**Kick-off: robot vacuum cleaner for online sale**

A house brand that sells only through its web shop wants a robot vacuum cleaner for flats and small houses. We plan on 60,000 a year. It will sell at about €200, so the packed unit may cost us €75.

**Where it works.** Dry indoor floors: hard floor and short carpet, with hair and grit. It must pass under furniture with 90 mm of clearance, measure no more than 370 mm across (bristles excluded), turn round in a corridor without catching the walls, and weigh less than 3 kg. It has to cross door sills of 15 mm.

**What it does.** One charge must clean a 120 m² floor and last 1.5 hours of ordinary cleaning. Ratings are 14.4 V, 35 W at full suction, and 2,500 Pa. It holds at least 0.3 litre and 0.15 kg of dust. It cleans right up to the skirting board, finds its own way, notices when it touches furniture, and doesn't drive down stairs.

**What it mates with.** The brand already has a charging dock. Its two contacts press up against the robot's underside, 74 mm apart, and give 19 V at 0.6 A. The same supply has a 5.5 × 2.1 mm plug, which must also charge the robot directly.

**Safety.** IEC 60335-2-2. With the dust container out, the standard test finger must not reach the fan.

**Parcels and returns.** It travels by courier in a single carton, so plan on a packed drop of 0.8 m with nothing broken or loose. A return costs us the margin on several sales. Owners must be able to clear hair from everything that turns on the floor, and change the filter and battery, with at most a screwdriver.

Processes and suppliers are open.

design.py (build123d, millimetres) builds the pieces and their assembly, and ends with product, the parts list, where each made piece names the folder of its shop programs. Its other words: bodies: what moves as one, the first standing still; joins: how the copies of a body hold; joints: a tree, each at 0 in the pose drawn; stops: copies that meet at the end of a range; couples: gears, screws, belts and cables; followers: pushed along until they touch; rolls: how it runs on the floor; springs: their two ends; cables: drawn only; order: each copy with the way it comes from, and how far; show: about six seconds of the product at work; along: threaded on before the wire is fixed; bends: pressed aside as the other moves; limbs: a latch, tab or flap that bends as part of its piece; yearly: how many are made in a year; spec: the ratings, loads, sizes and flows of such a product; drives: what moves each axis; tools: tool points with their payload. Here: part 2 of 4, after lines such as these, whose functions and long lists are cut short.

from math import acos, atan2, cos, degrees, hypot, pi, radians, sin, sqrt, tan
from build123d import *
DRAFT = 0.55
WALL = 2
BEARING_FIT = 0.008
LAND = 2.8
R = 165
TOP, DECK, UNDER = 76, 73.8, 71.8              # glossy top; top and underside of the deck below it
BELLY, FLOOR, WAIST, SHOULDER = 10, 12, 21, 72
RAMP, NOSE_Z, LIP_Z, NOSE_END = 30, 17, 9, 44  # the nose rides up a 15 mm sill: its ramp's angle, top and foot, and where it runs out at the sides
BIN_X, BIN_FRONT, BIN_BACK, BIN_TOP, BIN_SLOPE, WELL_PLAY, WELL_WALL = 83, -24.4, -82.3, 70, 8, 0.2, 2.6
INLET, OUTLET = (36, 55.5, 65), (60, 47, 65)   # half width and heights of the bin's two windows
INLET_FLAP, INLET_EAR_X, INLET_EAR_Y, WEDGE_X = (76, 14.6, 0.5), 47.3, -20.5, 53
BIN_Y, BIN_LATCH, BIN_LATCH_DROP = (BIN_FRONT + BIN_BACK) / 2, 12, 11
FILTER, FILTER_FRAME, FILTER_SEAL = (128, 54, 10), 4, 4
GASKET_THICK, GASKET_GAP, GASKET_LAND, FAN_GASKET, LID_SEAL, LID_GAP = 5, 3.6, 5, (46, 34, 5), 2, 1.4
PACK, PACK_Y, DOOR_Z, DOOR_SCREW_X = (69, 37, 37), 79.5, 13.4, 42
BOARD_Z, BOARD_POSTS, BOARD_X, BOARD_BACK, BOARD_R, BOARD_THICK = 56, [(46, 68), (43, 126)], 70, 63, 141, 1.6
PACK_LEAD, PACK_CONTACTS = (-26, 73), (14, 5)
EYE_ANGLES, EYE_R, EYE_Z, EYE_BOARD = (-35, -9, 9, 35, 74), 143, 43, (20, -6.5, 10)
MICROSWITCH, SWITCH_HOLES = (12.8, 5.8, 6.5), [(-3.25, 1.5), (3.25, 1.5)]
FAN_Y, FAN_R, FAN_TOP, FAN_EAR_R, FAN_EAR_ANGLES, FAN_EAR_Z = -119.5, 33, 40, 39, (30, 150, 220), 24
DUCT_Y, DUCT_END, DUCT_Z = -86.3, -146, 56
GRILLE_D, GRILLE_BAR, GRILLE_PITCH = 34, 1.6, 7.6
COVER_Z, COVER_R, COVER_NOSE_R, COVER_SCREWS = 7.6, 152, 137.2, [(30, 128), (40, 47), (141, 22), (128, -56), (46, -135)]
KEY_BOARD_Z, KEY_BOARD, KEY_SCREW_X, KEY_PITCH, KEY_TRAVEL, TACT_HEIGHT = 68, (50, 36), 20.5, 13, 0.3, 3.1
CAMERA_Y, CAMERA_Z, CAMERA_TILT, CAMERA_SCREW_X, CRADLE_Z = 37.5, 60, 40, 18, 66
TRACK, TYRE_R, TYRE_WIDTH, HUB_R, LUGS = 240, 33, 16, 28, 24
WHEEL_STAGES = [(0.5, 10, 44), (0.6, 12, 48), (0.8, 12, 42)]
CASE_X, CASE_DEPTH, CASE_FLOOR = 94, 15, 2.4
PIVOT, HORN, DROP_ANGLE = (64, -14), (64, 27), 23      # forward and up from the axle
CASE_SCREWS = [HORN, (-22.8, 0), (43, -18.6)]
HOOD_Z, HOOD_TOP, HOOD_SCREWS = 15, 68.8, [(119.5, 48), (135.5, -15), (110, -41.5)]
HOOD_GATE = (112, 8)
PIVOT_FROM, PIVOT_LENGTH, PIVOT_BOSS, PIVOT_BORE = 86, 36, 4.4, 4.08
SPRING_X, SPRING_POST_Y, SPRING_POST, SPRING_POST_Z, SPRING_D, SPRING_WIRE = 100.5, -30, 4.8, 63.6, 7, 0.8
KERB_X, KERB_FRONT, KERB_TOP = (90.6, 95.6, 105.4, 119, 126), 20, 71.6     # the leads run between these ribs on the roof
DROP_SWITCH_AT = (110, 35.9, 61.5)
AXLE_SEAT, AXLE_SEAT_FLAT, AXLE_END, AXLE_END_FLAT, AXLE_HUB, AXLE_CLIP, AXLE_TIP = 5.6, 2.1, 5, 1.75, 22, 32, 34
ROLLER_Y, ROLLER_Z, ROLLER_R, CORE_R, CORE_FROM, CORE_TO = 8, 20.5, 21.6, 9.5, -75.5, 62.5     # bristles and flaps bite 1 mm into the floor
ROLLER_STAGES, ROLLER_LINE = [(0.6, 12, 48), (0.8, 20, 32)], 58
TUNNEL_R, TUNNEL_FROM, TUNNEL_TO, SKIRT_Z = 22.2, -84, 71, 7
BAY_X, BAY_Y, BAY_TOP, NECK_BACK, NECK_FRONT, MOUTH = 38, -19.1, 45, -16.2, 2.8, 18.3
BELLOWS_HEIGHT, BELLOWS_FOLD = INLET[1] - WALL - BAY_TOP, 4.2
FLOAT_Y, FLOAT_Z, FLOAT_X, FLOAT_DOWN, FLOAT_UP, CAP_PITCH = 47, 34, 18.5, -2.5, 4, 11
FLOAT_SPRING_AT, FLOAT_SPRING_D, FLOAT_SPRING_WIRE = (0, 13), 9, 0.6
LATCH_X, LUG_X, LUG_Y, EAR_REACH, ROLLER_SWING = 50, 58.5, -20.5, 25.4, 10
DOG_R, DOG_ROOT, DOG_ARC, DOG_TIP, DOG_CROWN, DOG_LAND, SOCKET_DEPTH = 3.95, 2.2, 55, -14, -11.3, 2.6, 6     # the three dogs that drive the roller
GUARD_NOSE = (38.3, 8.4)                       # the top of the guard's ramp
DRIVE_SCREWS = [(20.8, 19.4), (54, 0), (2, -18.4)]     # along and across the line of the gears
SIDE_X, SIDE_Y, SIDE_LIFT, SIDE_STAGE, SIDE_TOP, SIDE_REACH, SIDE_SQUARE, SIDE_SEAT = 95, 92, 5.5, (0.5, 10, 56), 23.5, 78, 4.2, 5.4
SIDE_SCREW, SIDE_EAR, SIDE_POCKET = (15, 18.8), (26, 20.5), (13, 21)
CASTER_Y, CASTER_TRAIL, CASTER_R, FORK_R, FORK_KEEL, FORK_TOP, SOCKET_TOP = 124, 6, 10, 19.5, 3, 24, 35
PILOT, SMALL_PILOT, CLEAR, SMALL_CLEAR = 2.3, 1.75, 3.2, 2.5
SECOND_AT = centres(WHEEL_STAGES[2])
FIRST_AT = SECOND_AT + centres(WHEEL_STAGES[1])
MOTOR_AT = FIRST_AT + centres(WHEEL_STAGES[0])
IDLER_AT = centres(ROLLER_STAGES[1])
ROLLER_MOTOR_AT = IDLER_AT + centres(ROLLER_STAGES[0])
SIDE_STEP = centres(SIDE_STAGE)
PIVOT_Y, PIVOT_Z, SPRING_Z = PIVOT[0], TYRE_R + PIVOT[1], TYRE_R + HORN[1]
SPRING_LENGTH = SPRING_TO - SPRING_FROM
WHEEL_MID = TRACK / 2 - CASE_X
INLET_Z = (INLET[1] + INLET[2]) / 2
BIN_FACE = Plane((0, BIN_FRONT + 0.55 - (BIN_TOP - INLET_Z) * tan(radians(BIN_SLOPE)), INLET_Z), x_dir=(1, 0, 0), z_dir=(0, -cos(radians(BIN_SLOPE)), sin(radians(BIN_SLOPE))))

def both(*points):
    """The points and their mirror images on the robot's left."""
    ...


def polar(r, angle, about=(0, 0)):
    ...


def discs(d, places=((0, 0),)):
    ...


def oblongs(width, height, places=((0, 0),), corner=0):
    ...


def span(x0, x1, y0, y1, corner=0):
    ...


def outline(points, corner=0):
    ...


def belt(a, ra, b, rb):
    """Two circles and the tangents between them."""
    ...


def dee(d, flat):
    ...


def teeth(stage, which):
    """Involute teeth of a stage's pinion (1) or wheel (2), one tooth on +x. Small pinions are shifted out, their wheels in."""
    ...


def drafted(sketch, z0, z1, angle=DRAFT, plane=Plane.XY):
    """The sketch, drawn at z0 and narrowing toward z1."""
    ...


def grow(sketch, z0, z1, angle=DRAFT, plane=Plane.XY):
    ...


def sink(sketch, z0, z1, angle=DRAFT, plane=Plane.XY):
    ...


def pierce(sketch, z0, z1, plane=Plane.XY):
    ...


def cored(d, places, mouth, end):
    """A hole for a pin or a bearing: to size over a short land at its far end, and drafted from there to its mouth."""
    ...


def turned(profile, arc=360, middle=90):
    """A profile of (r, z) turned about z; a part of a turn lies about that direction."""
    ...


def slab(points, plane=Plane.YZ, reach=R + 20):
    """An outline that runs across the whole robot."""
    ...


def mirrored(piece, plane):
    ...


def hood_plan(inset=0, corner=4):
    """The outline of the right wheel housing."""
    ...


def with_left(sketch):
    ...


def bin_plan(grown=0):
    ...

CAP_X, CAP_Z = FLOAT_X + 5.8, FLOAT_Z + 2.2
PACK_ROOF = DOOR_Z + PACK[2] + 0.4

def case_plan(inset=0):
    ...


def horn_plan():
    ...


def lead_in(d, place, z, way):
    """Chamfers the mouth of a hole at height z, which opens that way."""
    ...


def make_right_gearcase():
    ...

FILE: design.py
def make_right_gear_cover():
    top = CASE_DEPTH + WALL
    with BuildPart() as cover:
        grow(case_plan(0.1) + horn_plan() + discs(8.4, [PIVOT]) + discs(5.4, CASE_SCREWS), CASE_DEPTH, top, 0)
        grow(case_plan(1.95) - case_plan(2.95), CASE_DEPTH, CASE_DEPTH - 1.5, 0)
        grow(discs(4.6, [(FIRST_AT, 0), (SECOND_AT, 0)]), CASE_DEPTH, CASE_DEPTH - 0.4, 0)
        grow(discs(15), top, CASE_DEPTH + 6.3, 1)
        grow(discs(7.6, [PIVOT]), top, top + 2.35, 2)
        cored(10.97, [(0, 0)], CASE_DEPTH, CASE_DEPTH + 5)  # seat of bearing 685
        cored(PIVOT_BORE, [PIVOT], top + 2.35, CASE_DEPTH)
        sink(discs(8), CASE_DEPTH + 5, top + 6, 3)
        pierce(discs(2.05, [(FIRST_AT, 0), (SECOND_AT, 0)]), CASE_DEPTH - 1, CASE_DEPTH + 1)
        pierce(discs(SMALL_CLEAR, CASE_SCREWS), CASE_DEPTH - 1, top + 6)
        lead_in(11, (0, 0), CASE_DEPTH, -1)
    return cover.part


def make_left_gearcase():
    return mirrored(make_right_gearcase(), Plane.XZ)


def make_left_gear_cover():
    return mirrored(make_right_gear_cover(), Plane.XZ)


def pinion(stage, length, shaft):
    with BuildPart() as gear:
        extrude(teeth(stage, 1), length)
        pierce(discs(shaft - 0.04), 0, length)
        lead_in(shaft - 0.2, (0, 0), 0, -1)
    return gear.part


def make_motor_pinion():
    return pinion(WHEEL_STAGES[0], 5, 2)


def compound_gear(first, second, width, length, pin):
    """The wheel of one stage, from z = 0, with the pinion of the next one on top."""
    rim, hub = first[0] * (first[2] / 2 - 1.7) - 1.5, second[0] * (second[1] / 2 + 1.5)
    with BuildPart() as gear:
        extrude(teeth(first, 2), width)
        grow(teeth(second, 1), width, length, 0)
        pierce(discs(2 * rim) - discs(pin + 3.4), 0, width - 2)
        if hub > 8:
            sink(discs(2 * hub - 7.6) - discs(pin + 3.2), length, width + 0.5, 1)
        pierce(discs(pin + 0.15), 0, length)
    return gear.part


def make_first_gear():
    return compound_gear(*WHEEL_STAGES[:2], 3.5, 11.2, 2)


def make_second_gear():
    return compound_gear(*WHEEL_STAGES[1:], 4, 11.2, 2)


def make_axle_gear():
    with BuildPart() as gear:
        grow(teeth(WHEEL_STAGES[2], 2), 3.6, 9.6, 0)
        for z0, z1 in ((3.6, 5.4), (9.6, 7.8)):
            pierce(discs(26) - discs(9.4), z0, z1)
        grow(discs(9.4), 9.6, CASE_DEPTH - 0.4, 1)
        pierce(dee(AXLE_SEAT - 0.03, AXLE_SEAT_FLAT), 3, CASE_DEPTH)
    return gear.part


def axle_profile():
    """(r, z) from the wheel's end inward: journals for bearings 685 and 684, and a groove for a DIN 6799 clip."""
    end, seat, journal = (AXLE_END + BEARING_FIT) / 2, AXLE_SEAT / 2, (4 + BEARING_FIT) / 2
    return [(end - 0.4, AXLE_TIP), (end, AXLE_TIP - 0.4), (end, AXLE_CLIP + 0.65), (1.6, AXLE_CLIP + 0.65), (1.6, AXLE_CLIP), (end, AXLE_CLIP),
            (end, CASE_DEPTH), (seat, CASE_DEPTH), (seat, 3), (journal, 3), (journal, -0.6), (1.6, -1)]


def make_axle():
    with BuildPart() as axle:
        add(turned([(0, AXLE_TIP), *axle_profile(), (0, -1)]))
        pierce(span(-4, 4, AXLE_SEAT_FLAT, 4), 3, CASE_DEPTH)
        for side in (1, -1):
            pierce(span(-4, 4, side * AXLE_END_FLAT, side * 4), AXLE_HUB, AXLE_TIP)
    return axle.part


def make_wheel_hub():
    """Its middle plane is z = 0."""
    half = TYRE_WIDTH / 2
    with BuildPart() as hub:
        for way in (1, -1):
            grow(discs(2 * HUB_R), 0, way * half)
            sink(discs(2 * HUB_R - 4), way * half, 0, 1.5)
        grow(discs(2 * HUB_R - 2), -1, 1, 0)
        grow(oblongs(HUB_R - 5, 1.4, PolarLocations(HUB_R / 2 + 1.3, 6).locations), 1, 4)
        grow(discs(9.4), 0, AXLE_CLIP - WHEEL_MID - 0.05, 1)
        grow(discs(9.4), 0, AXLE_HUB - WHEEL_MID, 1)
        pierce(discs(9, [polar(18, 30 + 60 * k) for k in range(6)]), -1, 1)
        # Pressed onto both flats of the axle over its whole length: 15 MPa where the tyre slips, 30 at stall
        bore = discs(AXLE_END - 0.06) & oblongs(AXLE_END, 2 * AXLE_END_FLAT - 0.07)
        pierce(bore, -LAND, LAND)
        for way in (1, -1):
            sink(bore, way * LAND, way * half, -DRAFT)
        lead_in(2 * AXLE_END_FLAT, (0, 0), AXLE_HUB - WHEEL_MID, -1)
    return hub.part


def make_tyre():
    with BuildPart() as tyre:
        for way in (1, -1):
            grooves = oblongs(4, 3, PolarLocations(TYRE_R, LUGS, 90 / LUGS * (1 + way)).locations)
            grow(discs(2 * TYRE_R) - grooves, 0, way * TYRE_WIDTH / 2)
            sink(discs(2 * HUB_R), 0, way * TYRE_WIDTH / 2)
    return tyre.part


def hood_skin():
    return drafted(hood_plan(), HOOD_Z, HOOD_TOP)[0]


def motor_arch():
    """The notch in the housing's inner wall, in which the motor swings."""
    arch = outline([(MOTOR_AT - 20, 0), (MOTOR_AT + 15.8, 0), (MOTOR_AT + 14.4, 42), (MOTOR_AT + 8, 47), (MOTOR_AT - 10, 47), (MOTOR_AT - 19, 38)])
    return drafted(arch, 80, 93, 0, Plane.YZ)[0] & hood_skin()


def spring_window():
    """The suspension spring is hooked on through the roof."""
    return drafted(span(SPRING_X - 4, SPRING_X + 4, SPRING_POST_Y - 4.5, HORN[0] + 5), HOOD_TOP, SPRING_Z - SPRING_D / 2 - 0.1)[0]


def switch_pocket():
    """The drop switch stands on end, with room for its pins behind it and for its lever in front."""
    (x, y, z), (length, width, height) = DROP_SWITCH_AT, MICROSWITCH
    plan = oblongs(width + 0.45, height + 0.45, [(x, y + height / 2)]) + span(x - 2.1, x + 2.1, y - 9, y + height + 4.3)
    return drafted(plan, HOOD_TOP, z - length / 2)[0]


def make_right_wheel_housing():
    roof, lug, shelf = HOOD_TOP - 1.8, CASE_X + CASE_DEPTH + WALL + 1.1, SPRING_Z - SPRING_D / 2 - 0.1
    (x, y, z), (length, width, height) = DROP_SWITCH_AT, MICROSWITCH
    horn_y, post = PIVOT_Y - (SPRING_Z - PIVOT_Z) * sin(radians(DROP_ANGLE)), [(SPRING_X, SPRING_POST_Y)]
    with BuildPart() as hood:
        add(hood_skin())
        grow(discs(6.5, HOOD_SCREWS), HOOD_Z, HOOD_Z + 11)
        grow(oblongs(4, 1.6, [(HOOD_SCREWS[0][0] - 3.6, HOOD_SCREWS[0][1]), (HOOD_SCREWS[1][0] - 3.6, HOOD_SCREWS[1][1])])
             + oblongs(1.6, 4, [(HOOD_SCREWS[2][0], HOOD_SCREWS[2][1] + 3.6)]), HOOD_Z, HOOD_Z + 10)
        # The pivot pin is held at both ends: in a lug on each side of the arm
        inner_lug = drafted(span(PIVOT_FROM - 1.5, CASE_X - 1, PIVOT_Y - 4.2, PIVOT_Y + 8.2), HOOD_Z, PIVOT_Z + 4.2)[0]
        add(inner_lug - slab([(PIVOT_Y - 5, PIVOT_Z + 1), (PIVOT_Y - 1, PIVOT_Z + 5), (PIVOT_Y - 5, PIVOT_Z + 5)]))
        sink(hood_plan(1.8, 2.2), HOOD_Z, roof)
        grow(span(lug + 2, PIVOT_FROM + PIVOT_LENGTH + 1, PIVOT_Y - 4.3, PIVOT_Y + 4.3), HOOD_Z, PIVOT_Z + 4.3)
        add(motor_arch(), mode=Mode.SUBTRACT)
        # The arm's two stops, the spring's shelf and post, and the switch's pocket
        grow(span(SPRING_X + 4.5, 111.4, -1.2, 1.2), roof, TYRE_R + 20.72)
        grow(span(90.6, SPRING_X - 4.3, horn_y - 6.8, horn_y - 4.57), roof, 55.5)
        grow(span(SPRING_X - 5.7, SPRING_X + 5.7, SPRING_POST_Y - 6, SPRING_POST_Y + 3.5), roof, shelf - 1.8)
        grow(span(x - width / 2 - 1.6, x + width / 2 + 1.2, y - 10.5, y + height + 1.6), roof, z - length / 2 - 1.4)
        add([spring_window(), switch_pocket()], mode=Mode.SUBTRACT)
        sink(span(x - 2.1, x + 2.1, y + height, y + height + 3), z - length / 2 - 1.4, z - length / 2, 0)
        grow(discs(SPRING_POST, post), shelf, SPRING_POST_Z)
        grow(Sketch() + [span(kerb - 0.75, kerb + 0.75, -32, KERB_FRONT) for kerb in KERB_X], HOOD_TOP, KERB_TOP)
        grow(discs(5, [HOOD_GATE]), HOOD_TOP, KERB_TOP)
        sink(discs(2.4, [HOOD_GATE]), roof, KERB_TOP - 1.6)
        pierce(discs(SMALL_PILOT, post), shelf - 2, SPRING_POST_Z)
        sink(discs(PILOT, HOOD_SCREWS), HOOD_Z, HOOD_Z + 11)
        pierce(discs(3.96, [(PIVOT_Y, PIVOT_Z)]), PIVOT_FROM, PIVOT_FROM + PIVOT_LENGTH + 2, Plane.YZ)
    return hood.part


def make_left_wheel_housing():
    return mirrored(make_right_wheel_housing(), Plane.YZ)


def coil(d, wire, length):
    with BuildPart() as spring:
        extrude(discs(d) - discs(d - 2 * wire), length)
    return spring.part


def make_suspension_spring():
    return coil(SPRING_D, SPRING_WIRE, SPRING_LENGTH)  # its open hooks, 5.4 inside, which go round the post and the horn, are left out


# ---------------------------------------------------------------- Main brush

LATCHES = [(x, side) for x in (LATCH_X, -LATCH_X) for side in (1, -1)]
CAP_SIZE, CAP_DEPTH = 12, 5.5
BARB = [(-0.75, ROLLER_Z + 0.5), (0, ROLLER_Z - 0.05)]  # a ramp: a finger under the guard's nose draws it off its two front latches with about 10 N


def tunnel(r, x0, x1, angle):
    """A half round over the roller, on a skirt that narrows downward by that angle."""
    plan = span(x0, x1, ROLLER_Y - r, ROLLER_Y + r)
    vault = drafted(discs(2 * r, [(ROLLER_Y, ROLLER_Z)]), x0 - 1, x1 + 1, 0, Plane.YZ)[0]
    ends = drafted(span(x0, x1, ROLLER_Y - r - 2, ROLLER_Y + r + 2), ROLLER_Z, ROLLER_Z + r + 1)[0]
    return [vault & ends, *drafted(plan, ROLLER_Z, SKIRT_Z, angle)]


def arm_line(rise):
    """The middle line of the housing's two arms, lifted by that much."""
    return [(ROLLER_Y + TUNNEL_R + WALL, ROLLER_Z + rise), (FLOAT_Y - 3, FLOAT_Z + rise), (FLOAT_Y + 3, FLOAT_Z + rise)]


def make_float_spring():
    return coil(FLOAT_SPRING_D, FLOAT_SPRING_WIRE, UNDER - BAY_TOP)


def bay_form(inset):
    """The bay behind the roller, which leans forward into the neck."""
    plan, back, knee = span(inset - BAY_X, BAY_X - inset, BAY_Y + inset, NECK_FRONT - inset, 3 - inset), NECK_BACK + inset, BAY_TOP - 1 - inset / 2
    shoulder = slab([(back, BAY_TOP), (back, knee), (back - 5, knee - 7), (back - 5, BAY_TOP)])
    return [drafted(plan, ROLLER_Z, BAY_TOP)[0] - shoulder, *drafted(plan, ROLLER_Z, SKIRT_Z, -DRAFT if inset else DRAFT)]


def make_brush_housing():
    """It floats on the roller and the scraper, and a bellows joins its neck to the fixed inlet duct."""
    outer, ears = TUNNEL_R + WALL, [(ROLLER_Y + side * EAR_REACH, ROLLER_Z) for side in (1, -1)]
    with BuildPart() as housing:
        add(tunnel(outer, TUNNEL_FROM - WALL, TUNNEL_TO + 2, DRAFT))
        add(bay_form(0))
        grow(discs(FLOAT_SPRING_D + 0.6, [FLOAT_SPRING_AT]), BAY_TOP - 4, BAY_TOP)
        grow(discs(FLOAT_SPRING_D - 1.8, [FLOAT_SPRING_AT]), BAY_TOP, BAY_TOP + 3, 3)
        grow(discs(5.4, ears), TUNNEL_TO - 10, TUNNEL_TO + 1, 0, Plane.YZ)
        arm = outline([(ROLLER_Y + TUNNEL_R, ROLLER_Z - LAND), *arm_line(-LAND), *arm_line(LAND)[::-1], (ROLLER_Y + TUNNEL_R, ROLLER_Z + LAND)])
        for way in (1, -1):
            grow(arm, way * (FLOAT_X - 3), way * (FLOAT_X + 2), 0, Plane.YZ)
            grow(discs(4, [(FLOAT_Y, FLOAT_Z)]), way * FLOAT_X, way * (CAP_X + 3), 0, Plane.YZ)
        grow(with_left(span(LUG_X - 2, LUG_X + 2, LUG_Y, ROLLER_Y - outer + 1)), ROLLER_Z, ROLLER_Z - 2, 0)
        for x, side in LATCHES:
            y = ROLLER_Y + side * outer
            grow(outline([(y - side, ROLLER_Z), (y + side * 0.8, ROLLER_Z), (y + side * 0.8, ROLLER_Z - 0.6), (y - side, ROLLER_Z - 4)]), x - 5, x + 5, 0, Plane.YZ)
        add(tunnel(TUNNEL_R, TUNNEL_FROM, TUNNEL_TO + 5, -DRAFT), mode=Mode.SUBTRACT)
        add(bay_form(WALL), mode=Mode.SUBTRACT)
        sink(discs(FLOAT_SPRING_D - 4.4, [FLOAT_SPRING_AT]), BAY_TOP - 5, BAY_TOP + 1.2)
        pierce(span(TUNNEL_TO, R, -R, R), 0, TOP)
        # The pocket of the roller's end cap
        half = CAP_SIZE / 2
        grow(span(TUNNEL_FROM - 1, TUNNEL_FROM + CAP_DEPTH, ROLLER_Y - half - 2.2, ROLLER_Y + half + 2.2), ROLLER_Z + TUNNEL_R, ROLLER_Z - half)
        sink(span(TUNNEL_FROM + 0.1, TUNNEL_FROM + 9, ROLLER_Y - half - 0.25, ROLLER_Y + half + 0.25), ROLLER_Z - half - 1, ROLLER_Z + half + 0.1)
        sink(span(TUNNEL_FROM + 0.3, TUNNEL_FROM + 9, ROLLER_Y - half + 1, ROLLER_Y + half - 1), ROLLER_Z, ROLLER_Z + TUNNEL_R - 0.6)
        pierce(discs(SMALL_PILOT, ears), TUNNEL_TO - 8.3, TUNNEL_TO, Plane.YZ)
    return housing.part


def latch_window(x, side):
    """The room for the steel under a latch's barb."""
    y = ROLLER_Y + side * (TUNNEL_R + WALL + 0.95)
    return drafted(outline([(y + side * u, z) for u, z in ((0.2, 0), *BARB[::-1], (-1.1, BARB[0][1]), (-1.3, 0))]), x - 4.2, x + 4.2, 0, Plane.YZ)[0]


def under_nose():
    (tip, high), foot = GUARD_NOSE, ROLLER_Y + TUNNEL_R + WALL + 0.3
    return slab([(foot, SKIRT_Z - WALL), (tip, high), (R, high), (R, 0), (foot, 0)])


def make_brush_guard():
    outer, bottom = TUNNEL_R + WALL, SKIRT_Z - WALL
    with BuildPart() as guard:
        grow(span(TUNNEL_FROM - WALL, TUNNEL_TO - 0.3, ROLLER_Y - outer, ROLLER_Y + outer + 3, 2) + span(-LATCH_X - 5.5, LATCH_X + 5.5, BAY_Y + 0.3, ROLLER_Y, 1), bottom, SKIRT_Z, 0)
        chamfer(guard.faces().sort_by(Axis.Z)[0].edges(), 0.7)
        # The nose rides up over sills, and is the tab by which a finger takes the guard off
        (tip, high), foot = GUARD_NOSE, ROLLER_Y + outer + 0.3
        grow(outline([(foot, bottom), (tip, high), (tip, high + 0.5), (tip - 2.4, high + 0.5), (foot, SKIRT_Z)]), TUNNEL_FROM - WALL, TUNNEL_TO + DRIVE_FLOOR, 0, Plane.YZ)
        add(under_nose(), mode=Mode.SUBTRACT)
        pierce(span(CORE_FROM - 2, TUNNEL_TO - 2.6, ROLLER_Y - MOUTH, ROLLER_Y + MOUTH, 1), bottom, SKIRT_Z)
        grow(span(TUNNEL_FROM + 1.5, TUNNEL_FROM + 4, ROLLER_Y - 5, ROLLER_Y + 5), SKIRT_Z, ROLLER_Z - CAP_SIZE / 2 - 0.05)
        # Tapered lips, 0.3 inside the housing's skirt, take the knocks of thresholds off the latches
        lips = oblongs(14, 2, [(x, ROLLER_Y + side * (TUNNEL_R - 1.2)) for x, side in LATCHES]) + oblongs(2, 30, [(TUNNEL_FROM + 1.2, ROLLER_Y)])
        grow(lips, SKIRT_Z, SKIRT_Z + 2.5, 12)
        for x, side in LATCHES:
            y = ROLLER_Y + side * (outer + 0.95)
            hook = [(0, SKIRT_Z - 0.2), (1.7, SKIRT_Z - 0.2), (1.2, ROLLER_Z + 3.5), (0.3, ROLLER_Z + 3.5), (-0.75, ROLLER_Z + 1.1), *BARB]
            add(slab([(y + side * u, z) for u, z in hook]) & drafted(oblongs(8, 10, [(x, y)]), bottom, ROLLER_Z + 4)[0])
            add(latch_window(x, side), mode=Mode.SUBTRACT)
    return guard.part


SCRAPER, FLAP = (140, 6.9, 1), (137, 11, 1.5)


def make_scraper():
    with BuildPart() as lip:
        extrude(oblongs(*SCRAPER[:2], corner=0.5), SCRAPER[2])
    return lip.part


def make_roller_flap():
    with BuildPart() as flap:
        extrude(oblongs(*FLAP[:2], corner=1), FLAP[2])
    return flap.part


def make_pivot_cap():
    with BuildPart() as cap:
        extrude(belt((0, -CAP_PITCH / 2), 3, (0, CAP_PITCH / 2), 3), WALL)
        pierce(discs(SMALL_CLEAR, [(0, -CAP_PITCH / 2), (0, CAP_PITCH / 2)]), 0, WALL)
    return cap.part


CORE_HALF, CORE_MID, CORE_BORE, CHEVRON = (CORE_TO - CORE_FROM) / 2, (CORE_TO + CORE_FROM) / 2, 14, 3.6


def chevron(width):
    """A V whose ends lead as the roller turns, so that it sweeps dirt to the bay in the middle."""
    ends = [(-CORE_HALF + 2, CHEVRON), (0, -CHEVRON), (CORE_HALF - 2, CHEVRON)]
    return outline([(x, y - width / 2) for x, y in ends] + [(x, y + width / 2) for x, y in ends[::-1]])


def make_roller_core():
    """Along x, about its middle. Two fins carry the flaps, two V grooves the bristles."""
    with BuildPart() as core:
        Cylinder(CORE_R, 2 * CORE_HALF, rotation=(0, 90, 0))
        grow(span(-CORE_HALF, CORE_HALF, -14, 14), -0.9, 0.9, 0)
        for way in (1, -1):
            sink(discs(CORE_BORE), way * CORE_HALF, way * 1, plane=Plane.YZ)
        for turn in (0, 180):
            groove = Rot(turn, 0, 0) * drafted(chevron(2.6), 5, CORE_R + 1, 0)[0]
            add(groove - drafted(discs(2 * CORE_R - 2), -CORE_HALF, CORE_HALF, 0, Plane.YZ)[0], mode=Mode.SUBTRACT)
    return core.part

def make_bristle_row():
    tufts = 34
    with BuildPart() as row:
        grow(chevron(2.5), 5, CORE_R + 2, 0)
        pierce(discs(2 * CORE_R - 2), -CORE_HALF, CORE_HALF, Plane.YZ)
        for k in range(tufts):
            x = (CORE_HALF - 4) * (2 * k / (tufts - 1) - 1)
            y = CHEVRON * (2 * abs(x) / (CORE_HALF - 2) - 1)
            foot = Vector(x, y, CORE_R + 1)
            grow(oblongs(2.6, 1.6), 0, ROLLER_R - 0.1 - hypot(y, CORE_R + 1), 0, Plane(foot, x_dir=(1, 0, 0), z_dir=(0, y, CORE_R + 1)))
    return row.part


def roller_plug():
    """The flange lies above z = 0, the spigot below it."""
    with BuildPart() as plug:
        grow(discs(2 * CORE_R + 3), 0, WALL, 0)
        grow(discs(CORE_BORE - 0.06), 0, -8)
    return plug.part


def sectors(r, arc, turn=0):
    return Sketch() + [outline([(0, 0), polar(2 * r, turn + way - arc / 2), polar(2 * r, turn + way + arc / 2)]) & discs(2 * r) for way in (0, 120, 240)]


def make_drive_plug():
    """Three jaws, on whose radial flanks the gear's dogs bear with 8 MPa in a jam. The socket flares and the tips taper, so that the roller can be swung down and drawn off for cleaning."""
    r, crown = DOG_R + 0.08, DOG_CROWN - CORE_TO + TUNNEL_TO + 0.5
    with BuildPart() as plug:
        add(roller_plug())
        pierce(discs(2 * r), -SOCKET_DEPTH, crown)
        sink(discs(2 * r), crown, WALL, -ROLLER_SWING - 2)
        jaws = sectors(r + 1.8, DOG_ARC, 60) - discs(2 * DOG_ROOT + 1)
        grow(jaws, crown + DOG_LAND / 2, -SOCKET_DEPTH, -DRAFT)
        grow(jaws, crown + DOG_LAND / 2, 0, ROLLER_SWING)
    return plug.part


def make_idle_plug():
    with BuildPart() as plug:
        add(roller_plug())
        sink(discs(CORE_BORE - 4) - discs(6.4), -8, 0)
        pierce(discs(2.96), -8, WALL)
    return plug.part


def make_end_cap():
    with BuildPart() as cap:
        grow(oblongs(CAP_SIZE, CAP_SIZE, corner=1.5), CAP_DEPTH - 0.3, 0)
        pierce(discs(6.97), CAP_DEPTH - 3.3, CAP_DEPTH)  # seat of bearing 683
        pierce(discs(5), 1.1, CAP_DEPTH)
        lead_in(7, (0, 0), CAP_DEPTH - 0.3, 1)
    return cap.part


# Roller drive: the roller is on z, which points to the right from the housing's end; x runs along the gears.
DRIVE_DEPTH, DRIVE_FLOOR = 13, 2.2
DRIVE_EARS = [polar(EAR_REACH, way - ROLLER_LINE) for way in (0, 180)]


def drive_plan(inset=0):
    return belt((0, 0), 16.2 - inset, (IDLER_AT, 0), 17.4 - inset) + belt((IDLER_AT, 0), 17.4 - inset, (ROLLER_MOTOR_AT, 0), 13.4 - inset)


def make_roller_gearcase():
    level = Rot(0, 0, -ROLLER_LINE)
    wall = discs(2 * (TUNNEL_R + WALL)) + level * span(-TUNNEL_R - WALL, TUNNEL_R + WALL, -ROLLER_Z, 0)
    with BuildPart() as case:
        grow(drive_plan(), 0, DRIVE_DEPTH)
        grow(discs(5.2, DRIVE_SCREWS), 0, DRIVE_DEPTH)
        grow((wall & level * span(-R, R, SKIRT_Z - WALL - ROLLER_Z, R)) + discs(6, DRIVE_EARS), 0, DRIVE_FLOOR, 0)
        sink(drive_plan(1.7), DRIVE_DEPTH, DRIVE_FLOOR)
        grow(discs(19.6), 0, -4.1, 1)
        grow(discs(6, [(IDLER_AT, 0)]), DRIVE_FLOOR, 2.8, 0)
        cored(15.97, [(0, 0)], DRIVE_FLOOR, DRIVE_FLOOR - 5)  # seat of bearing 688
        sink(discs(12), DRIVE_FLOOR - 5, -5, 3)
        pierce(discs(2.97, [(IDLER_AT, 0)]), 0.9, 3)
        pierce(discs(10.2, [(ROLLER_MOTOR_AT, 0)]) + discs(2.9, [(ROLLER_MOTOR_AT, 8), (ROLLER_MOTOR_AT, -8)]), 0, DRIVE_FLOOR)  # face of a 385 motor
        sink(discs(SMALL_PILOT, DRIVE_SCREWS), DRIVE_DEPTH, 0)
        pierce(discs(SMALL_CLEAR, DRIVE_EARS), 0, DRIVE_DEPTH)
        lead_in(16, (0, 0), DRIVE_FLOOR, 1)
    return case.part


def make_roller_gear_cover():
    with BuildPart() as cover:
        grow(drive_plan(0.1) + discs(5.4, DRIVE_SCREWS), DRIVE_DEPTH, DRIVE_DEPTH + WALL, 0)
        grow((drive_plan(1.85) - drive_plan(2.85)) & span(IDLER_AT - 5, R, -R, R), DRIVE_DEPTH, DRIVE_DEPTH - 1.2, 0)
        grow(discs(3), DRIVE_DEPTH, DRIVE_DEPTH - 3, 0)
        pierce(discs(3.05, [(IDLER_AT, 0)]), DRIVE_DEPTH, DRIVE_DEPTH + 1.1)
        pierce(discs(SMALL_CLEAR, DRIVE_SCREWS), DRIVE_DEPTH, DRIVE_DEPTH + WALL)
    return cover.part


def make_roller_pinion():
    return pinion(ROLLER_STAGES[0], 5, 2.3)


def make_roller_idler():
    return compound_gear(*ROLLER_STAGES, 4, 9.7, 3)


def make_roller_gear():
    top = DRIVE_DEPTH - 0.3
    with BuildPart() as gear:
        grow(teeth(ROLLER_STAGES[1], 2), top - 5, top, 0)
        pierce(discs(20) - discs(7), top - 2.8, top)
        grow(discs(9.6), top - 5, DRIVE_FLOOR)
        grow(discs(8.04), DRIVE_FLOOR, DRIVE_FLOOR - LAND, 0)  # seat of bearing 688
        grow(discs(8.04), DRIVE_FLOOR - LAND, -4.4)
        crowned = turned([(0, -4.4), (DOG_R, -4.4), (DOG_R - 0.07, DOG_CROWN), (DOG_R - 0.6, DOG_TIP), (0, DOG_TIP)])
        dogs = sectors(DOG_R + 0.5, DOG_ARC) + discs(2 * DOG_ROOT)
        for end, angle in ((-4.4, -DRAFT), (DOG_TIP, ROLLER_SWING)):
            add(drafted(dogs, DOG_CROWN - DOG_LAND / 2, end, angle)[0] & crowned)
        grow(discs(2 * DOG_R), -4.4, CORE_TO - TUNNEL_TO + WALL + 0.5, 3)
        sink(discs(3.25), top, top - 3)
        sink(discs(3), top - 3, -4)
    return gear.part


# ---------------------------------------------------------------- Side brushes and caster
# Side drive: the brush is on z, x runs toward the motor, heights are measured from SIDE_LIFT above the floor.

SIDE_SCREWS = [(SIDE_SCREW[0], side * SIDE_SCREW[1]) for side in (1, -1)]
SIDE_CASE_EARS = [(SIDE_EAR[0], side * SIDE_EAR[1]) for side in (1, -1)]


def side_plan(inset=0):
    return belt((0, 0), 16.8 - inset, (SIDE_STEP, 0), 16.8 - inset) + belt((SIDE_STEP, 0), 16.8 - inset, (2 * SIDE_STEP, 0), 14 - inset)


def make_side_case():
    floor = FLOOR + WALL
    with BuildPart() as case:
        grow(side_plan() + discs(5.2, SIDE_SCREWS), FLOOR, SIDE_TOP)
        sink(side_plan(1.7), SIDE_TOP, floor, 1)
        grow(discs(10), FLOOR, 9, 1)
        grow(discs(9) + discs(4.4, [(SIDE_STEP, 0)]), floor, floor + 0.3, 0)
        pierce(discs(6.2), 9, floor + 1)
        pierce(discs(1.98, [(SIDE_STEP, 0)]), FLOOR + 0.9, SIDE_TOP)
        sink(discs(SMALL_PILOT, SIDE_SCREWS), SIDE_TOP, FLOOR + 1.5)
        lead_in(6.2, (0, 0), floor + 0.3, 1)
    return case.part


def make_side_cover():
    motor = 2 * SIDE_STEP
    with BuildPart() as cover:
        grow(side_plan(0.1) + discs(5.6, SIDE_SCREWS) + belt(SIDE_CASE_EARS[0], 3.6, SIDE_CASE_EARS[1], 3.6), SIDE_TOP, SIDE_TOP + WALL, 0)
        grow(side_plan(1.85) - side_plan(2.85), SIDE_TOP, SIDE_TOP - 0.8, 0)
        grow(discs(4.4, [(SIDE_STEP, 0)]) + discs(5.4), SIDE_TOP, SIDE_TOP - 0.8, 0)
        pierce(discs(2.05, [(SIDE_STEP, 0)]), SIDE_TOP - 1, SIDE_TOP + 0.6)
        pierce(discs(3.2) + discs(SMALL_CLEAR, SIDE_SCREWS) + discs(CLEAR, SIDE_CASE_EARS), SIDE_TOP - 1, SIDE_TOP + WALL)
        pierce(discs(6.4, [(motor, 0)]) + discs(2.9, [(motor, 8.5), (motor, -8.5)]), SIDE_TOP, SIDE_TOP + WALL)  # face of a 500 motor
    return cover.part


def make_side_idler():
    return compound_gear(SIDE_STAGE, SIDE_STAGE, 3, 8, 2)


def make_side_gear():
    with BuildPart() as gear:
        grow(teeth(SIDE_STAGE, 2), 14.5, 18.5, 0)
        sink(discs(23) - discs(6), 18.5, 16.5, 3)
        grow(discs(3), 18.5, SIDE_TOP + 1.6, 0)
        grow(discs(6), 8.7, 14.5, 0)
        grow(oblongs(SIDE_SQUARE, SIDE_SQUARE, corner=0.4), 8.7, SIDE_SEAT)
        sink(discs(SMALL_PILOT), SIDE_SEAT, 16)
    return gear.part


TUFT_ROOT = (6, 3, 6.2)                    # where the tufts start, their width and height
HUB_FLAT, HUB_RIM, HUB_TIP = 4.2, 12.5, COVER_Z - SIDE_LIFT
HUB_RIM_Z = HUB_TIP + (HUB_RIM - HUB_FLAT) * tan(radians(RAMP))


def tuft_slots():
    start, width, z = TUFT_ROOT
    return drafted(oblongs(10, width + 0.15, PolarLocations(start + 5, 3).locations), HUB_TIP, z + 1)


def make_side_brush():
    """A shallow cone that lies in the belly: only its bristles stand out."""
    arms = PolarLocations(HUB_RIM / 2, 3).locations
    with BuildPart() as hub:
        add(turned([(0, HUB_TIP), (HUB_FLAT, HUB_TIP), (HUB_RIM, HUB_RIM_Z), (HUB_RIM - 0.1, 8.6), (0, 8.6)]))
        sink(discs(4.8), HUB_TIP, 4, 1)
        sink(discs(18) - discs(8.6) - oblongs(HUB_RIM, 5.6, arms), 8.6, 6.4, 1)
        sink(oblongs(SIDE_SQUARE + 0.15, SIDE_SQUARE + 0.15), 8.6, SIDE_SEAT)
        add(tuft_slots(), mode=Mode.SUBTRACT)
        pierce(discs(SMALL_CLEAR), 4, 6)
    return hub.part


def make_side_tuft():
    start, width, z = TUFT_ROOT
    floor = 0.7 - SIDE_LIFT
    sections = [(start + 0.1, width, 2, z), (HUB_RIM, width, 2, z), (26, 4.5, 1.8, -0.3), (60, 8, 1.4, floor), (SIDE_REACH, 10, 1.4, floor)]
    with BuildPart() as tuft:
        loft([Plane.YZ.offset(r) * oblongs(wide, thick, [(0, height)]) for r, wide, thick, height in sections], ruled=True)
        for y in (-1.7, 1.7):
            pierce(outline([(40, y / 2), (SIDE_REACH + 1, y - 0.4), (SIDE_REACH + 1, y + 0.4)]), -SIDE_LIFT, z)
    return tuft.part


def over_keel():
    """A cone about the roller, which leads sills under it."""
    flat, far = CASTER_R + 0.5, 3 * FORK_R
    rim = FORK_KEEL + (far - flat) * tan(radians(RAMP))
    return Pos(0, -CASTER_TRAIL) * turned([(0, FORK_KEEL), (flat, FORK_KEEL), (far, rim), (far, 2 * FORK_TOP), (0, 2 * FORK_TOP)])


def make_caster_fork():
    """The roller's pin snaps into open slots, and is pulled out with the roller to take hair off."""
    roof, y, z = FORK_TOP - WALL, -CASTER_TRAIL, CASTER_R
    entry = outline([(y - 2.3, 0), (y - 1.05, z - 1.3), (y - 1, roof - 3), (y, roof - 3), (y + 0.15, z), (y + 1.48, z), (y + 2, 0)])
    relief = outline([(y - 4.7, 0), (y - 4.3, roof - 3), (y - 3.2, roof - 3), (y - 3.5, 0)])
    with BuildPart() as fork:
        grow(discs(2 * FORK_R), FORK_KEEL, FORK_TOP, 1)
        fillet(fork.edges().sort_by(Axis.Z)[-1], 3)
        sink(discs(2 * FORK_R - 4), FORK_KEEL, roof - 0.6, 1)
        grow((oblongs(2.2, 2 * FORK_R, both((10.4, 0))) + span(-1.1, 1.1, y + CASTER_R + 0.6, FORK_R)) & discs(2 * FORK_R - 2.6), roof, FORK_KEEL)
        add(over_keel(), mode=Mode.INTERSECT)
        for way in (1, -1):
            pierce(entry + relief, way * 9, way * 11.8, Plane.YZ)
        sink(discs(8), FORK_KEEL, roof - 0.6, 1)
        pierce(discs(3.93), FORK_KEEL, FORK_TOP)
        pierce(discs(2.96, [(y, z)]), -12, FORK_R, Plane.YZ)
    return fork.part


def make_caster_roller():
    half = 9
    with BuildPart() as roller:
        with BuildSketch(Plane.XZ):
            with BuildLine():
                ThreePointArc((CASTER_R - 2.5, -half), (CASTER_R, 0), (CASTER_R - 2.5, half))
                Polyline((CASTER_R - 2.5, half), (0, half), (0, -half), (CASTER_R - 2.5, -half))
            make_face()
        revolve(axis=Axis.Z)
        for way in (1, -1):
            sink(discs(12.4) - discs(6.2), way * half, way * 1, 1)
            sink(discs(3.2), way * (half - 3), way * half, -3)
        pierce(discs(3.2), -half, half)
    return roller.part


STEM_HEAD, STEM_GROOVE, STEM_TIP = FORK_TOP - WALL - 0.6, SOCKET_TOP + 0.15, SOCKET_TOP + 2.4


def make_caster_stem():
    with BuildPart() as stem:
        add(turned([(0, STEM_HEAD - 1.2), (3.2, STEM_HEAD - 1.2), (3.5, STEM_HEAD - 0.9), (3.5, STEM_HEAD), (2, STEM_HEAD), (2, STEM_GROOVE),
                    (1.6, STEM_GROOVE), (1.6, STEM_GROOVE + 0.65), (2, STEM_GROOVE + 0.65), (2, STEM_TIP - 0.4), (1.6, STEM_TIP), (0, STEM_TIP)]))
    return stem.part


# ---------------------------------------------------------------- Bin and air path

FILTER_Y, LATCH_FACE, LID_Z = BIN_BACK + 4.8, BIN_X + 1.6, BIN_TOP + LID_GAP


def bin_form(inset, bottom):
    """A wedge: its seals close only in the last 20 mm of its way into the well."""
    grown = 0.55 - inset
    with BuildPart() as form:
        grow(span(-BIN_X - grown, BIN_X + grown, BIN_BACK - grown, BIN_FRONT + 5), BIN_TOP, bottom)
        split(bisect_by=BIN_FACE.offset(inset), keep=Keep.TOP)
        fillet([edge for edge in form.edges() if abs(edge.tangent_at().Z) > 0.9], 5 + grown)
    return form.part


def make_bin():
    floor, half, bevel = FLOOR + WALL, FILTER[0] / 2, 1.5
    back = Plane((0, BIN_BACK - 0.55, BIN_TOP), x_dir=(-1, 0, 0), z_dir=(0, cos(radians(DRAFT)), sin(radians(DRAFT))))
    with BuildPart() as tub:
        add(bin_form(0, FLOOR))
        chamfer(tub.faces().sort_by(Axis.Z)[0].edges(), 1.5)  # leads past the gaskets
        grow(oblongs(2 * LATCH_FACE - 0.3, BIN_LATCH, [(0, BIN_Y)]), BIN_TOP, BIN_TOP - BIN_LATCH_DROP)  # catches of the lid
        add(bin_form(WALL, floor), mode=Mode.SUBTRACT)
        # Guides, which press the filter and its mesh onto the filter's seal
        front = FILTER_Y + FILTER[2] + 1.05
        grow(with_left(span(half + 0.2, half + 2.4, BIN_BACK + 0.5, front + 2.2) + span(half - 3.5, half + 2.4, front, front + 2.2)), floor, floor + FILTER[1] - 6)
        pierce(span(-INLET[0], INLET[0], *INLET[1:], 2), -BIN_FRONT - 2, -BIN_FRONT + 6, Plane.XZ)
        pierce(span(-OUTLET[0], OUTLET[0], *OUTLET[1:], 2), -BIN_BACK - 3, -BIN_BACK + 2, Plane.XZ)
        # Both windows are bevelled, so that the gaskets slide over their edges
        for (wide, low, high), face, middle in ((INLET, BIN_FACE, INLET_Z), (OUTLET, back, BIN_TOP)):
            sink(span(-wide - bevel - 0.7, wide + bevel + 0.7, low - middle - bevel - 0.7, high - middle + bevel + 0.7, 4.2), -0.5, 1.4, 55, face)
    return tub.part


def make_inlet_flap():
    """It hangs by its top edge inside the inlet, and 200 Pa of suction open it."""
    with BuildPart() as flap:
        extrude(oblongs(*INLET_FLAP[:2], corner=1.5), INLET_FLAP[2])
    return flap.part


def barb_window(side):
    """The room for the steel over a barb of the bin's lid. It lies outside the bin's wall."""
    barb = BIN_TOP - BIN_LATCH_DROP - 0.1
    room = [(0, barb), (0.15, TOP), (-1.05, TOP), (-0.9, barb)]
    return drafted(outline([(side * (LATCH_FACE + u), z) for u, z in room]), -BIN_Y - BIN_LATCH / 2 - 0.2, -BIN_Y + BIN_LATCH / 2 + 0.2, 0, Plane.XZ)[0]


def over_tab(side):
    """The room for the steel over the tab of a latch."""
    barb = BIN_TOP - BIN_LATCH_DROP - 0.1
    room = [(1.4, TOP), (1.4, LID_Z), (1.55, barb - 1.8), (5.4, barb - 5.6), (9, barb - 5.6), (9, TOP)]
    return drafted(outline([(side * (LATCH_FACE + u), z) for u, z in room]), -BIN_Y - BIN_LATCH, -BIN_Y + BIN_LATCH, 0, Plane.XZ)[0]


def make_bin_lid():
    grips, top = both((24, BIN_Y)), LID_Z + WALL
    with BuildPart() as lid:
        grow(bin_plan(0.55) + oblongs(2 * LATCH_FACE + 2.8, BIN_LATCH + 5, [(0, BIN_Y)], 1), LID_Z, top, 0)
        grow(bin_plan(0.1 - WALL) - bin_plan(-1.2 - WALL), LID_Z, BIN_TOP - 1.5, 0)
        grow(oblongs(FILTER[0] - 10, 2, [(0, FILTER_Y + FILTER[2] + 1.45)]), LID_Z, BIN_TOP - 6.5)  # presses the filter's top onto its seal
        chamfer(lid.faces().sort_by(Axis.Z)[0].edges().sort_by(Axis.Y)[0], 1.2)
        grow(oblongs(1.4, FILTER[2] - 1, [(x, FILTER_Y + FILTER[2] / 2 + 1.5) for x in (-45, 0, 45)]), LID_Z, FLOOR + WALL + FILTER[1] + 0.25)
        grow(oblongs(26, 21, grips, 8), LID_Z, LID_Z - 14, 2)
        sink(oblongs(22, 17, grips, 6), top, LID_Z - 12, 2)
        # Two square latches carry the bin; a fingertip under the flared tab lifts each off with about 6 N
        barb = BIN_TOP - BIN_LATCH_DROP - 0.1
        hook = [(0, LID_Z), (0, barb), (-0.8, barb), (-0.8, barb - 0.5), (0.3, barb - 2.6), (4.3, barb - 6.6), (5.4, barb - 5.6), (1.55, barb - 1.8), (1.4, LID_Z)]
        for side in (1, -1):
            add(slab([(side * (LATCH_FACE + u), z) for u, z in hook], Plane.XZ) & drafted(oblongs(14, BIN_LATCH, [(side * LATCH_FACE, BIN_Y)]), LID_Z, barb - 8)[0])
            add(barb_window(side), mode=Mode.SUBTRACT)
    return lid.part


def make_lid_seal():
    width, height, land, thick = LID_GASKET
    with BuildPart() as foam:
        extrude(oblongs(width + 2 * land, height + 2 * land, corner=LID_GASKET_R + land) - oblongs(width, height, corner=LID_GASKET_R), thick)
    return foam.part


def throat(grown=0):
    """The passage from the brush housing's neck up through the bellows."""
    return span(WALL - BAY_X - grown, BAY_X - WALL + grown, NECK_BACK + WALL - grown, NECK_FRONT - WALL + grown, 2 + grown)


def bellows_fold(grown):
    half = BELLOWS_HEIGHT / 2 - 0.8
    return [drafted(throat(grown), way * half, 0, -degrees(atan2(BELLOWS_FOLD, half)))[0] for way in (1, -1)]


def make_bellows():
    """About its middle. Its 0.9 mm wall of 30 Shore A follows the brush housing with about 1 N a mm, and without friction; one flange is glued to the neck, the other to the duct."""
    half = BELLOWS_HEIGHT / 2
    with BuildPart() as bellows:
        add(bellows_fold(1.4))
        for way in (1, -1):
            grow(throat(WALL), way * (half - 0.8), way * half, 0)
        add(bellows_fold(0), mode=Mode.SUBTRACT)
        pierce(throat(), -half, half)
    return bellows.part


def make_inlet_duct():
    """Pulled along y: a fixed elbow from the bellows to the bin's inlet, with a sloping seat for the gasket."""
    half, low, high = INLET

    def elbow(grown):
        front, rise = NECK_FRONT - WALL + grown, 0.25 * (not grown)
        side = slab([(BIN_FRONT, low - grown), (front, low - grown + rise), (front, low + 3 + grown / 2), (front - 6.5 - grown / 2, high + grown - 0.2), (BIN_FRONT, high + grown)])
        return side & drafted(span(-half - grown - 0.2, half + grown + 0.2, 0, TOP), -BIN_FRONT, -front - 1, plane=Plane.XZ)[0]

    with BuildPart() as duct:
        add(elbow(WALL).split(BIN_FACE.offset(-GASKET_GAP - 1), Keep.BOTTOM))
        flange = drafted(oblongs(2 * (half + GASKET_LAND + 1), high - low + 2 * GASKET_LAND, [(0, INLET_Z - 0.5)], 2), 0, -BIN_FRONT, 0, Plane.XZ)[0]
        add(flange.split(BIN_FACE.offset(-GASKET_GAP), Keep.BOTTOM).split(BIN_FACE.offset(-GASKET_GAP - WALL), Keep.TOP))
        grow(with_left(span(half + GASKET_LAND + 0.2, INLET_EAR_X, low - WALL, high)), -INLET_EAR_Y - WALL / 2, -INLET_EAR_Y + WALL / 2, 0, Plane.XZ)
        add(elbow(0), mode=Mode.SUBTRACT)
        pierce(throat(-0.3), low - WALL, low + 1)
    return duct.part


def fan_grille():
    """The slots over the fan's eye: with the bin out, their bars keep fingers from the impeller"""
    bars = both((GRILLE_PITCH / 2, FAN_Y), (1.5 * GRILLE_PITCH, FAN_Y))
    return discs(GRILLE_D, [(0, FAN_Y)]) - oblongs(GRILLE_BAR, 2 * FAN_R, bars)


def make_fan_duct():
    """Pulled along y: a flat funnel from the bin's outlet to the fan's eye."""
    half, height = OUTLET[0], OUTLET[2] - OUTLET[1]

    def funnel(grown, y0, y1):
        plan = outline([(-half - grown, y0), (-half - grown + 0.3, DUCT_Y - 9), (-20 - grown, y1), (20 + grown, y1), (half + grown - 0.3, DUCT_Y - 9), (half + grown, y0)])
        high = height / 2 + grown
        return drafted(plan, 0, TOP, 0)[0] & slab([(y0, DUCT_Z - high), (y1, DUCT_Z - high + 0.6), (y1, DUCT_Z + high - 0.6), (y0, DUCT_Z + high)])

    with BuildPart() as duct:
        add(funnel(WALL, DUCT_Y - 1, DUCT_END))
        grow(oblongs(2 * half + 14, height + 12, [(0, DUCT_Z)], 2), -DUCT_Y, -DUCT_Y + WALL, 0, Plane.XZ)
        add(funnel(0, DUCT_Y, DUCT_END + WALL), mode=Mode.SUBTRACT)
        sink(fan_grille(), OUTLET[1] - WALL, DUCT_Z)
    return duct.part


def gasket(width, height, land, thick):
    """A frame about its opening."""
    with BuildPart() as foam:
        extrude(oblongs(width + 2 * land, height + 2 * land, corner=3) - oblongs(width, height, corner=2), thick)
    return foam.part


INLET_GASKET = (2 * INLET[0], INLET[2] - INLET[1], GASKET_LAND, GASKET_THICK)
OUTLET_GASKET = (2 * OUTLET[0], OUTLET[2] - OUTLET[1], GASKET_LAND, GASKET_THICK)
LID_GASKET, LID_GASKET_R = (2 * BIN_X - 3.4, BIN_FRONT - BIN_BACK - 3.4, 2.25, LID_SEAL), 3.3
FILTER_GASKET = (FILTER[0] - 2 * FILTER_FRAME, FILTER[1] - 2 * FILTER_FRAME, FILTER_FRAME, FILTER_SEAL)


def make_inlet_gasket():
    return gasket(*INLET_GASKET)


def make_outlet_gasket():
    return gasket(*OUTLET_GASKET)


def make_filter_gasket():
    return gasket(*FILTER_GASKET)


def make_fan_gasket():
    with BuildPart() as foam:
        extrude(discs(FAN_GASKET[0]) - discs(FAN_GASKET[1]), FAN_GASKET[2])
    return foam.part


# ---------------------------------------------------------------- Boards and the camera's cradle

def make_camera_cradle():
    slope = tan(radians(CAMERA_TILT))

    def above(drop):
        return slab([(CAMERA_Y - 30, CAMERA_Z - drop + 30 * slope), (CAMERA_Y + 30, CAMERA_Z - drop - 30 * slope), (CAMERA_Y + 30, 2 * TOP), (CAMERA_Y - 30, 2 * TOP)])

    screws = both((CAMERA_SCREW_X, CAMERA_Y + 3))
    with BuildPart() as cradle:
        add(drafted(span(-13.4, 13.4, CAMERA_Y - 12, CAMERA_Y + 14.4), CRADLE_Z - WALL, 50)[0] & above(2.4))
        grow(span(-13.4, 13.4, CAMERA_Y - 10, CAMERA_Y + 14.4) + belt(screws[0], 3.5, screws[1], 3.5), CRADLE_Z - WALL, CRADLE_Z, 0)
        add(drafted(span(-11.4, 11.4, CAMERA_Y - 12, CAMERA_Y + 12.4), CRADLE_Z, 52)[0] & above(0), mode=Mode.SUBTRACT)
        pierce(discs(SMALL_CLEAR, screws), CAMERA_Z, CRADLE_Z)
    return cradle.part


def main_board_outline():
    """Corners from the front left round the back to the front right; an arc of BOARD_R closes it."""
    y = sqrt(BOARD_R ** 2 - BOARD_X ** 2)
    return [(-BOARD_X, y), (-BOARD_X, BOARD_BACK), (BOARD_X, BOARD_BACK), (BOARD_X, y)]


# JST and Molex series: the pitch, and where the wires leave the mated plug, behind its pins and above the board.
# There are 14.2 mm under the deck, so the tall VH and XH lie on their sides (10.5 and 6.1 high) at the rear edge.
SERIES = {"VH": (3.96, 16, 4.7), "XH": (2.5, 10, 3.5), "PH": (2, 0, 8), "ZH": (1.5, 0, 6), "PicoBlade": (1.25, 0, 5.7)}
# The main board's sockets: the middle of each one's pins, how it is turned, its series and its pins.
# Only leads of one kind, with the same voltage on the same pins, share a series and a number of pins.
PLUGS = {"battery": (-34, 79, 0, "VH", 3), "power switch": (-55, 79, 0, "VH", 2), "roller": (35, 73, 0, "XH", 2), "fan": (57, 73, 0, "XH", 4),
         "socket": (-55, 91, 0, "PH", 3), "pads": (21, 127, 0, "PH", 3), "camera": (33, 81, 0, "PH", 4), "keys": (0, 111, 0, "PH", 5), "speaker": (-65, 70, 90, "PicoBlade", 2),
         "bin switch": (55, 81, 0, "ZH", 2), "rear dock": (55, 88, 0, "ZH", 3), "wall": (65, 115, 90, "ZH", 4)}
for name, (x, *rest) in {"wheel": (65, 84, 90, "PH", 6), "brush": (65, 96, 90, "PH", 2), "drop": (57, 101, 90, "ZH", 2), "bumper": (57, 109, 90, "ZH", 2), "dock": (11, 136, 0, "ZH", 3),
                         "side cliff": (65, 105, 90, "ZH", 4), "front cliff": (31, 132.5, 0, "ZH", 4), "outer eye": (54.5, 121, 0, "ZH", 4), "inner eye": (20.5, 135, 0, "ZH", 4)}.items():
    PLUGS |= {f"right {name}": (x, *rest), f"left {name}": (-x, *rest)}
EYE_PLUG = (-6.2, -1.6)


def make_main_board():
    corners = main_board_outline()
    with BuildPart() as board:
        with BuildSketch():
            with BuildLine():
                Polyline(*corners)
                ThreePointArc(corners[-1], (0, BOARD_R), corners[0])
            make_face()
        extrude(amount=BOARD_THICK, dir=(0, 0, 1))
        pierce(discs(CLEAR, both(*BOARD_POSTS)), 0, BOARD_THICK)
    return board.part


def make_key_board():
    with BuildPart() as board:
        extrude(oblongs(*KEY_BOARD), BOARD_THICK)
        pierce(discs(2.2, both((KEY_SCREW_X, 0))), 0, BOARD_THICK)
    return board.part


def make_infrared_board():
    width, back, front = EYE_BOARD
    with BuildPart() as board:
        extrude(span(-width / 2, width / 2, back, front), BOARD_THICK)
        pierce(discs(2.2), 0, BOARD_THICK)
    return board.part


# ---------------------------------------------------------------- Bought parts

def round_part(profile):
    with BuildPart() as part:
        add(turned(profile))
    return part.part


def ring(bore, outside, width):
    return round_part([(bore / 2, 0), (outside / 2, 0), (outside / 2, width), (bore / 2, width)])


def tapping_screw(d, length):
    return round_part([(0, -length), (0.1 * d, -length), (d / 2, 0.8 * d - length), (d / 2, 0), (0.95 * d, 0), (0.95 * d, 0.48 * d), (0.62 * d, 0.83 * d), (0, 0.83 * d)])


def pan_screw(d, length, head, height):
    return round_part([(0, -length), (0.38 * d, -length), (d / 2, 0.12 * d - length), (d / 2, 0), (head / 2, 0), (head / 2, 0.45 * height), (0.29 * head, height), (0, height)])


def dowel(d, length):
    return round_part([(0, 0), (0.4 * d, 0), (d / 2, 0.1 * d), (d / 2, length - 0.1 * d), (0.4 * d, length), (0, length)])


def make_e_clip():
    with BuildPart() as clip:
        extrude(discs(7) - discs(3.2) - outline([(0, -1.3), (4, -1.9), (4, 1.9), (0, 1.3)]), 0.6)
    return clip.part


def motor_can(d, length, pilot, shaft, holes, screw):
    """The face is on z = 0, the can below it."""
    with BuildPart() as can:
        add(turned([(shaft / 2 + 0.05, 1.5), (pilot / 2, 1.5), (pilot / 2, 0), (d / 2 - 0.8, 0), (d / 2, -0.8), (d / 2, 3 - length), (d / 2 - 0.4, 3 - length),
                    (d / 2 - 0.4, -length), (shaft / 2 + 0.05, -length)]))
        pierce(discs(0.7 * d), 3 - length, -4.5)
        pierce(discs(screw, [(0, holes / 2), (0, -holes / 2)]), -4, 0)
        grow(oblongs(0.6, 2.4, both((d / 2 - 3.5, 0))), -length, -length - 3, 0)
    return can.part


def rotor(d, length, shaft, reach, tail):
    r, iron = shaft / 2, 0.35 * d - 0.4
    return round_part([(0, reach), (r, reach), (r, -4.6), (2, -4.6), (2, -6), (iron, -6), (iron, 6 - length), (2.5, 6 - length), (2.5, 3.1 - length), (r, 3.1 - length), *tail])


def make_wheel_motor():
    with BuildPart() as motor:
        add(motor_can(24.4, 31, 6.4, 2, 17, 3))
        grow(discs(23) - discs(4), -33.6, -32.4, 0)
        grow(oblongs(14, 3.5, [(0, 9)]) + oblongs(3, 2, [(0, -8.2)]), -33.6, -37.5, 0)
    return motor.part


def make_wheel_rotor():
    return rotor(24.4, 31, 2, 8, [(1, -34.5), (6.5, -34.5), (6.5, -37.5), (0, -37.5)])  # the tail is the encoder's magnet


def make_roller_motor():
    return motor_can(27.7, 38, 10, 2.3, 16, 2.6)


def make_roller_rotor():
    return rotor(27.7, 38, 2.3, 8, [(1.15, -39), (0, -39)])


def make_side_motor():
    return motor_can(32, 19.5, 6.2, 2, 17, 2.6)


def make_side_rotor():
    return rotor(32, 19.5, 2, 7.6, [(1, -20.5), (0, -20.5)])


FAN_SPIGOT = FAN_TOP + 1.8


def make_fan():
    with BuildPart() as fan:
        grow(discs(2 * FAN_R) + span(0, FAN_R + 1, -FAN_R, -11), 20, FAN_TOP, 0)
        grow(discs(36), 14, 20, 0)
        grow(discs(47), FAN_TOP, FAN_SPIGOT, 0)
        for angle in FAN_EAR_ANGLES:
            grow(belt(polar(FAN_R - 4, angle), 5.5, polar(FAN_EAR_R, angle), 5.5), FAN_EAR_Z, FAN_EAR_Z + WALL, 0)
        pierce(discs(2 * FAN_R - 3) + span(0, FAN_R + 2, 1.5 - FAN_R, -12.5), 21.5, FAN_TOP - 1.5)
        pierce(discs(28), 30, FAN_SPIGOT)
        pierce(discs(3.1), 16, 22)
        pierce(discs(7, [polar(FAN_EAR_R, angle) for angle in FAN_EAR_ANGLES]), 20, 30)
    return fan.part


def make_impeller():
    """It turns anticlockwise, seen from above, and its blades are swept back."""
    blades, tip = 9, 30
    with BuildPart() as wheel:
        add(turned([(0, 16), (1.5, 16), (1.5, 22.5), (tip, 22.5), (tip, 23.7), (8, 24.5), (3, 31), (0, 32)]))
        add(turned([(tip, 30), (tip, 31.2), (14.5, 36), (14.5, 38), (13.3, 38), (13.3, 35.2)]))
        for k in range(blades):
            with BuildSketch(Plane.XY.offset(23)):
                with BuildLine():
                    turn = 360 * k / blades
                    sides = [[polar(r, turn - a - lead) for r, a in ((12.5, 0), (21, 68), (tip - 0.4, 112))] for lead in (0, 8)]
                    for side in sides:
                        ThreePointArc(*side)
                    for end in (0, 2):
                        Line(sides[0][end], sides[1][end])
                make_face()
            extrude(amount=7.8, dir=(0, 0, 1))
    return wheel.part


def make_grommet():
    return round_part([(2.25, -2.5), (5, -2.5), (5, 0), (3.5, 0), (3.5, WALL), (5, WALL), (5, 4.5), (2.25, 4.5)])


def make_battery():
    with BuildPart() as pack:
        grow(oblongs(PACK[1], PACK[2], corner=9), -PACK[0] / 2, PACK[0] / 2, 0, Plane.YZ)  # four 18650 cells
    return pack.part


def make_battery_connector():
    """Its flange is on z = 0; its three sprung pins are drawn as the pack presses them in."""
    with BuildPart() as connector:
        extrude(oblongs(PACK_CONTACTS[0] + 4, PACK_CONTACTS[1] + 3), BOARD_Z - PACK_ROOF - WALL - 0.15)
        grow(oblongs(*PACK_CONTACTS), 0, -WALL, 0)
        grow(discs(2, [(x, 0) for x in (-4, 0, 4)]), -WALL, DOOR_Z + PACK[2] - PACK_ROOF - WALL, 0)
    return connector.part


def make_filter():
    width, height, depth = FILTER
    pleats = 24
    folds = [((width - 4) * (k / (2 * pleats) - 0.5), 0.5 + (depth - 2) * (k % 2)) for k in range(2 * pleats + 1)]
    with BuildPart() as cassette:
        grow(oblongs(width, height, [(0, height / 2)]) - oblongs(width - 2 * FILTER_FRAME, height - 2 * FILTER_FRAME, [(0, height / 2)]), -depth, 0, 0, Plane.XZ)
        grow(outline(folds + [(x, y + 1) for x, y in folds[::-1]]), 2, height - 2, 0)
    return cassette.part


def make_mesh():
    width, height, _ = FILTER
    with BuildPart() as screen:
        grow(oblongs(width, height, [(0, height / 2)]), -1, 0, 0, Plane.XZ)
        pierce(oblongs(width / 4 - 6, height - 8, [((k - 1.5) * (width / 4 - 1), height / 2) for k in range(4)]), -1, -0.3, Plane.XZ)
    return screen.part


SWITCH_PIN, LEVER_ROOT = 4.2, 1 - MICROSWITCH[0] / 2


def make_microswitch():
    length, width, height = MICROSWITCH
    with BuildPart() as switch:
        extrude(oblongs(length, width), height)
        grow(oblongs(0.9, 0.5, [(x, 0) for x in (-SWITCH_PIN, 0, SWITCH_PIN)]), -3, 0, 0)
        pierce(span(LEVER_ROOT, LEVER_ROOT + 0.3, -1.8, 1.8), height - 3, height)
        pierce(discs(2, SWITCH_HOLES), -width, width, Plane.XZ)  # mounting holes of a D2F switch
    return switch.part


def switch_lever(reach, rise, thick):
    root, height = LEVER_ROOT, MICROSWITCH[2]
    with BuildPart() as lever:
        grow(outline([(root, height - 3), (root + 0.3, height - 3), (root + 0.3, height + 1 - thick), (reach, height + rise - thick), (reach, height + rise), (root, height + 1)]), -1.8, 1.8, 0, Plane.XZ)
    return lever.part


def make_tact_switch():
    with BuildPart() as switch:
        extrude(oblongs(6, 6), 2.3)
        pierce(discs(3.1), 1, 2.3)
    return switch.part


def make_tact_plunger():
    return round_part([(0, 1 + KEY_TRAVEL), (1.5, 1 + KEY_TRAVEL), (1.5, TACT_HEIGHT), (0, TACT_HEIGHT)])
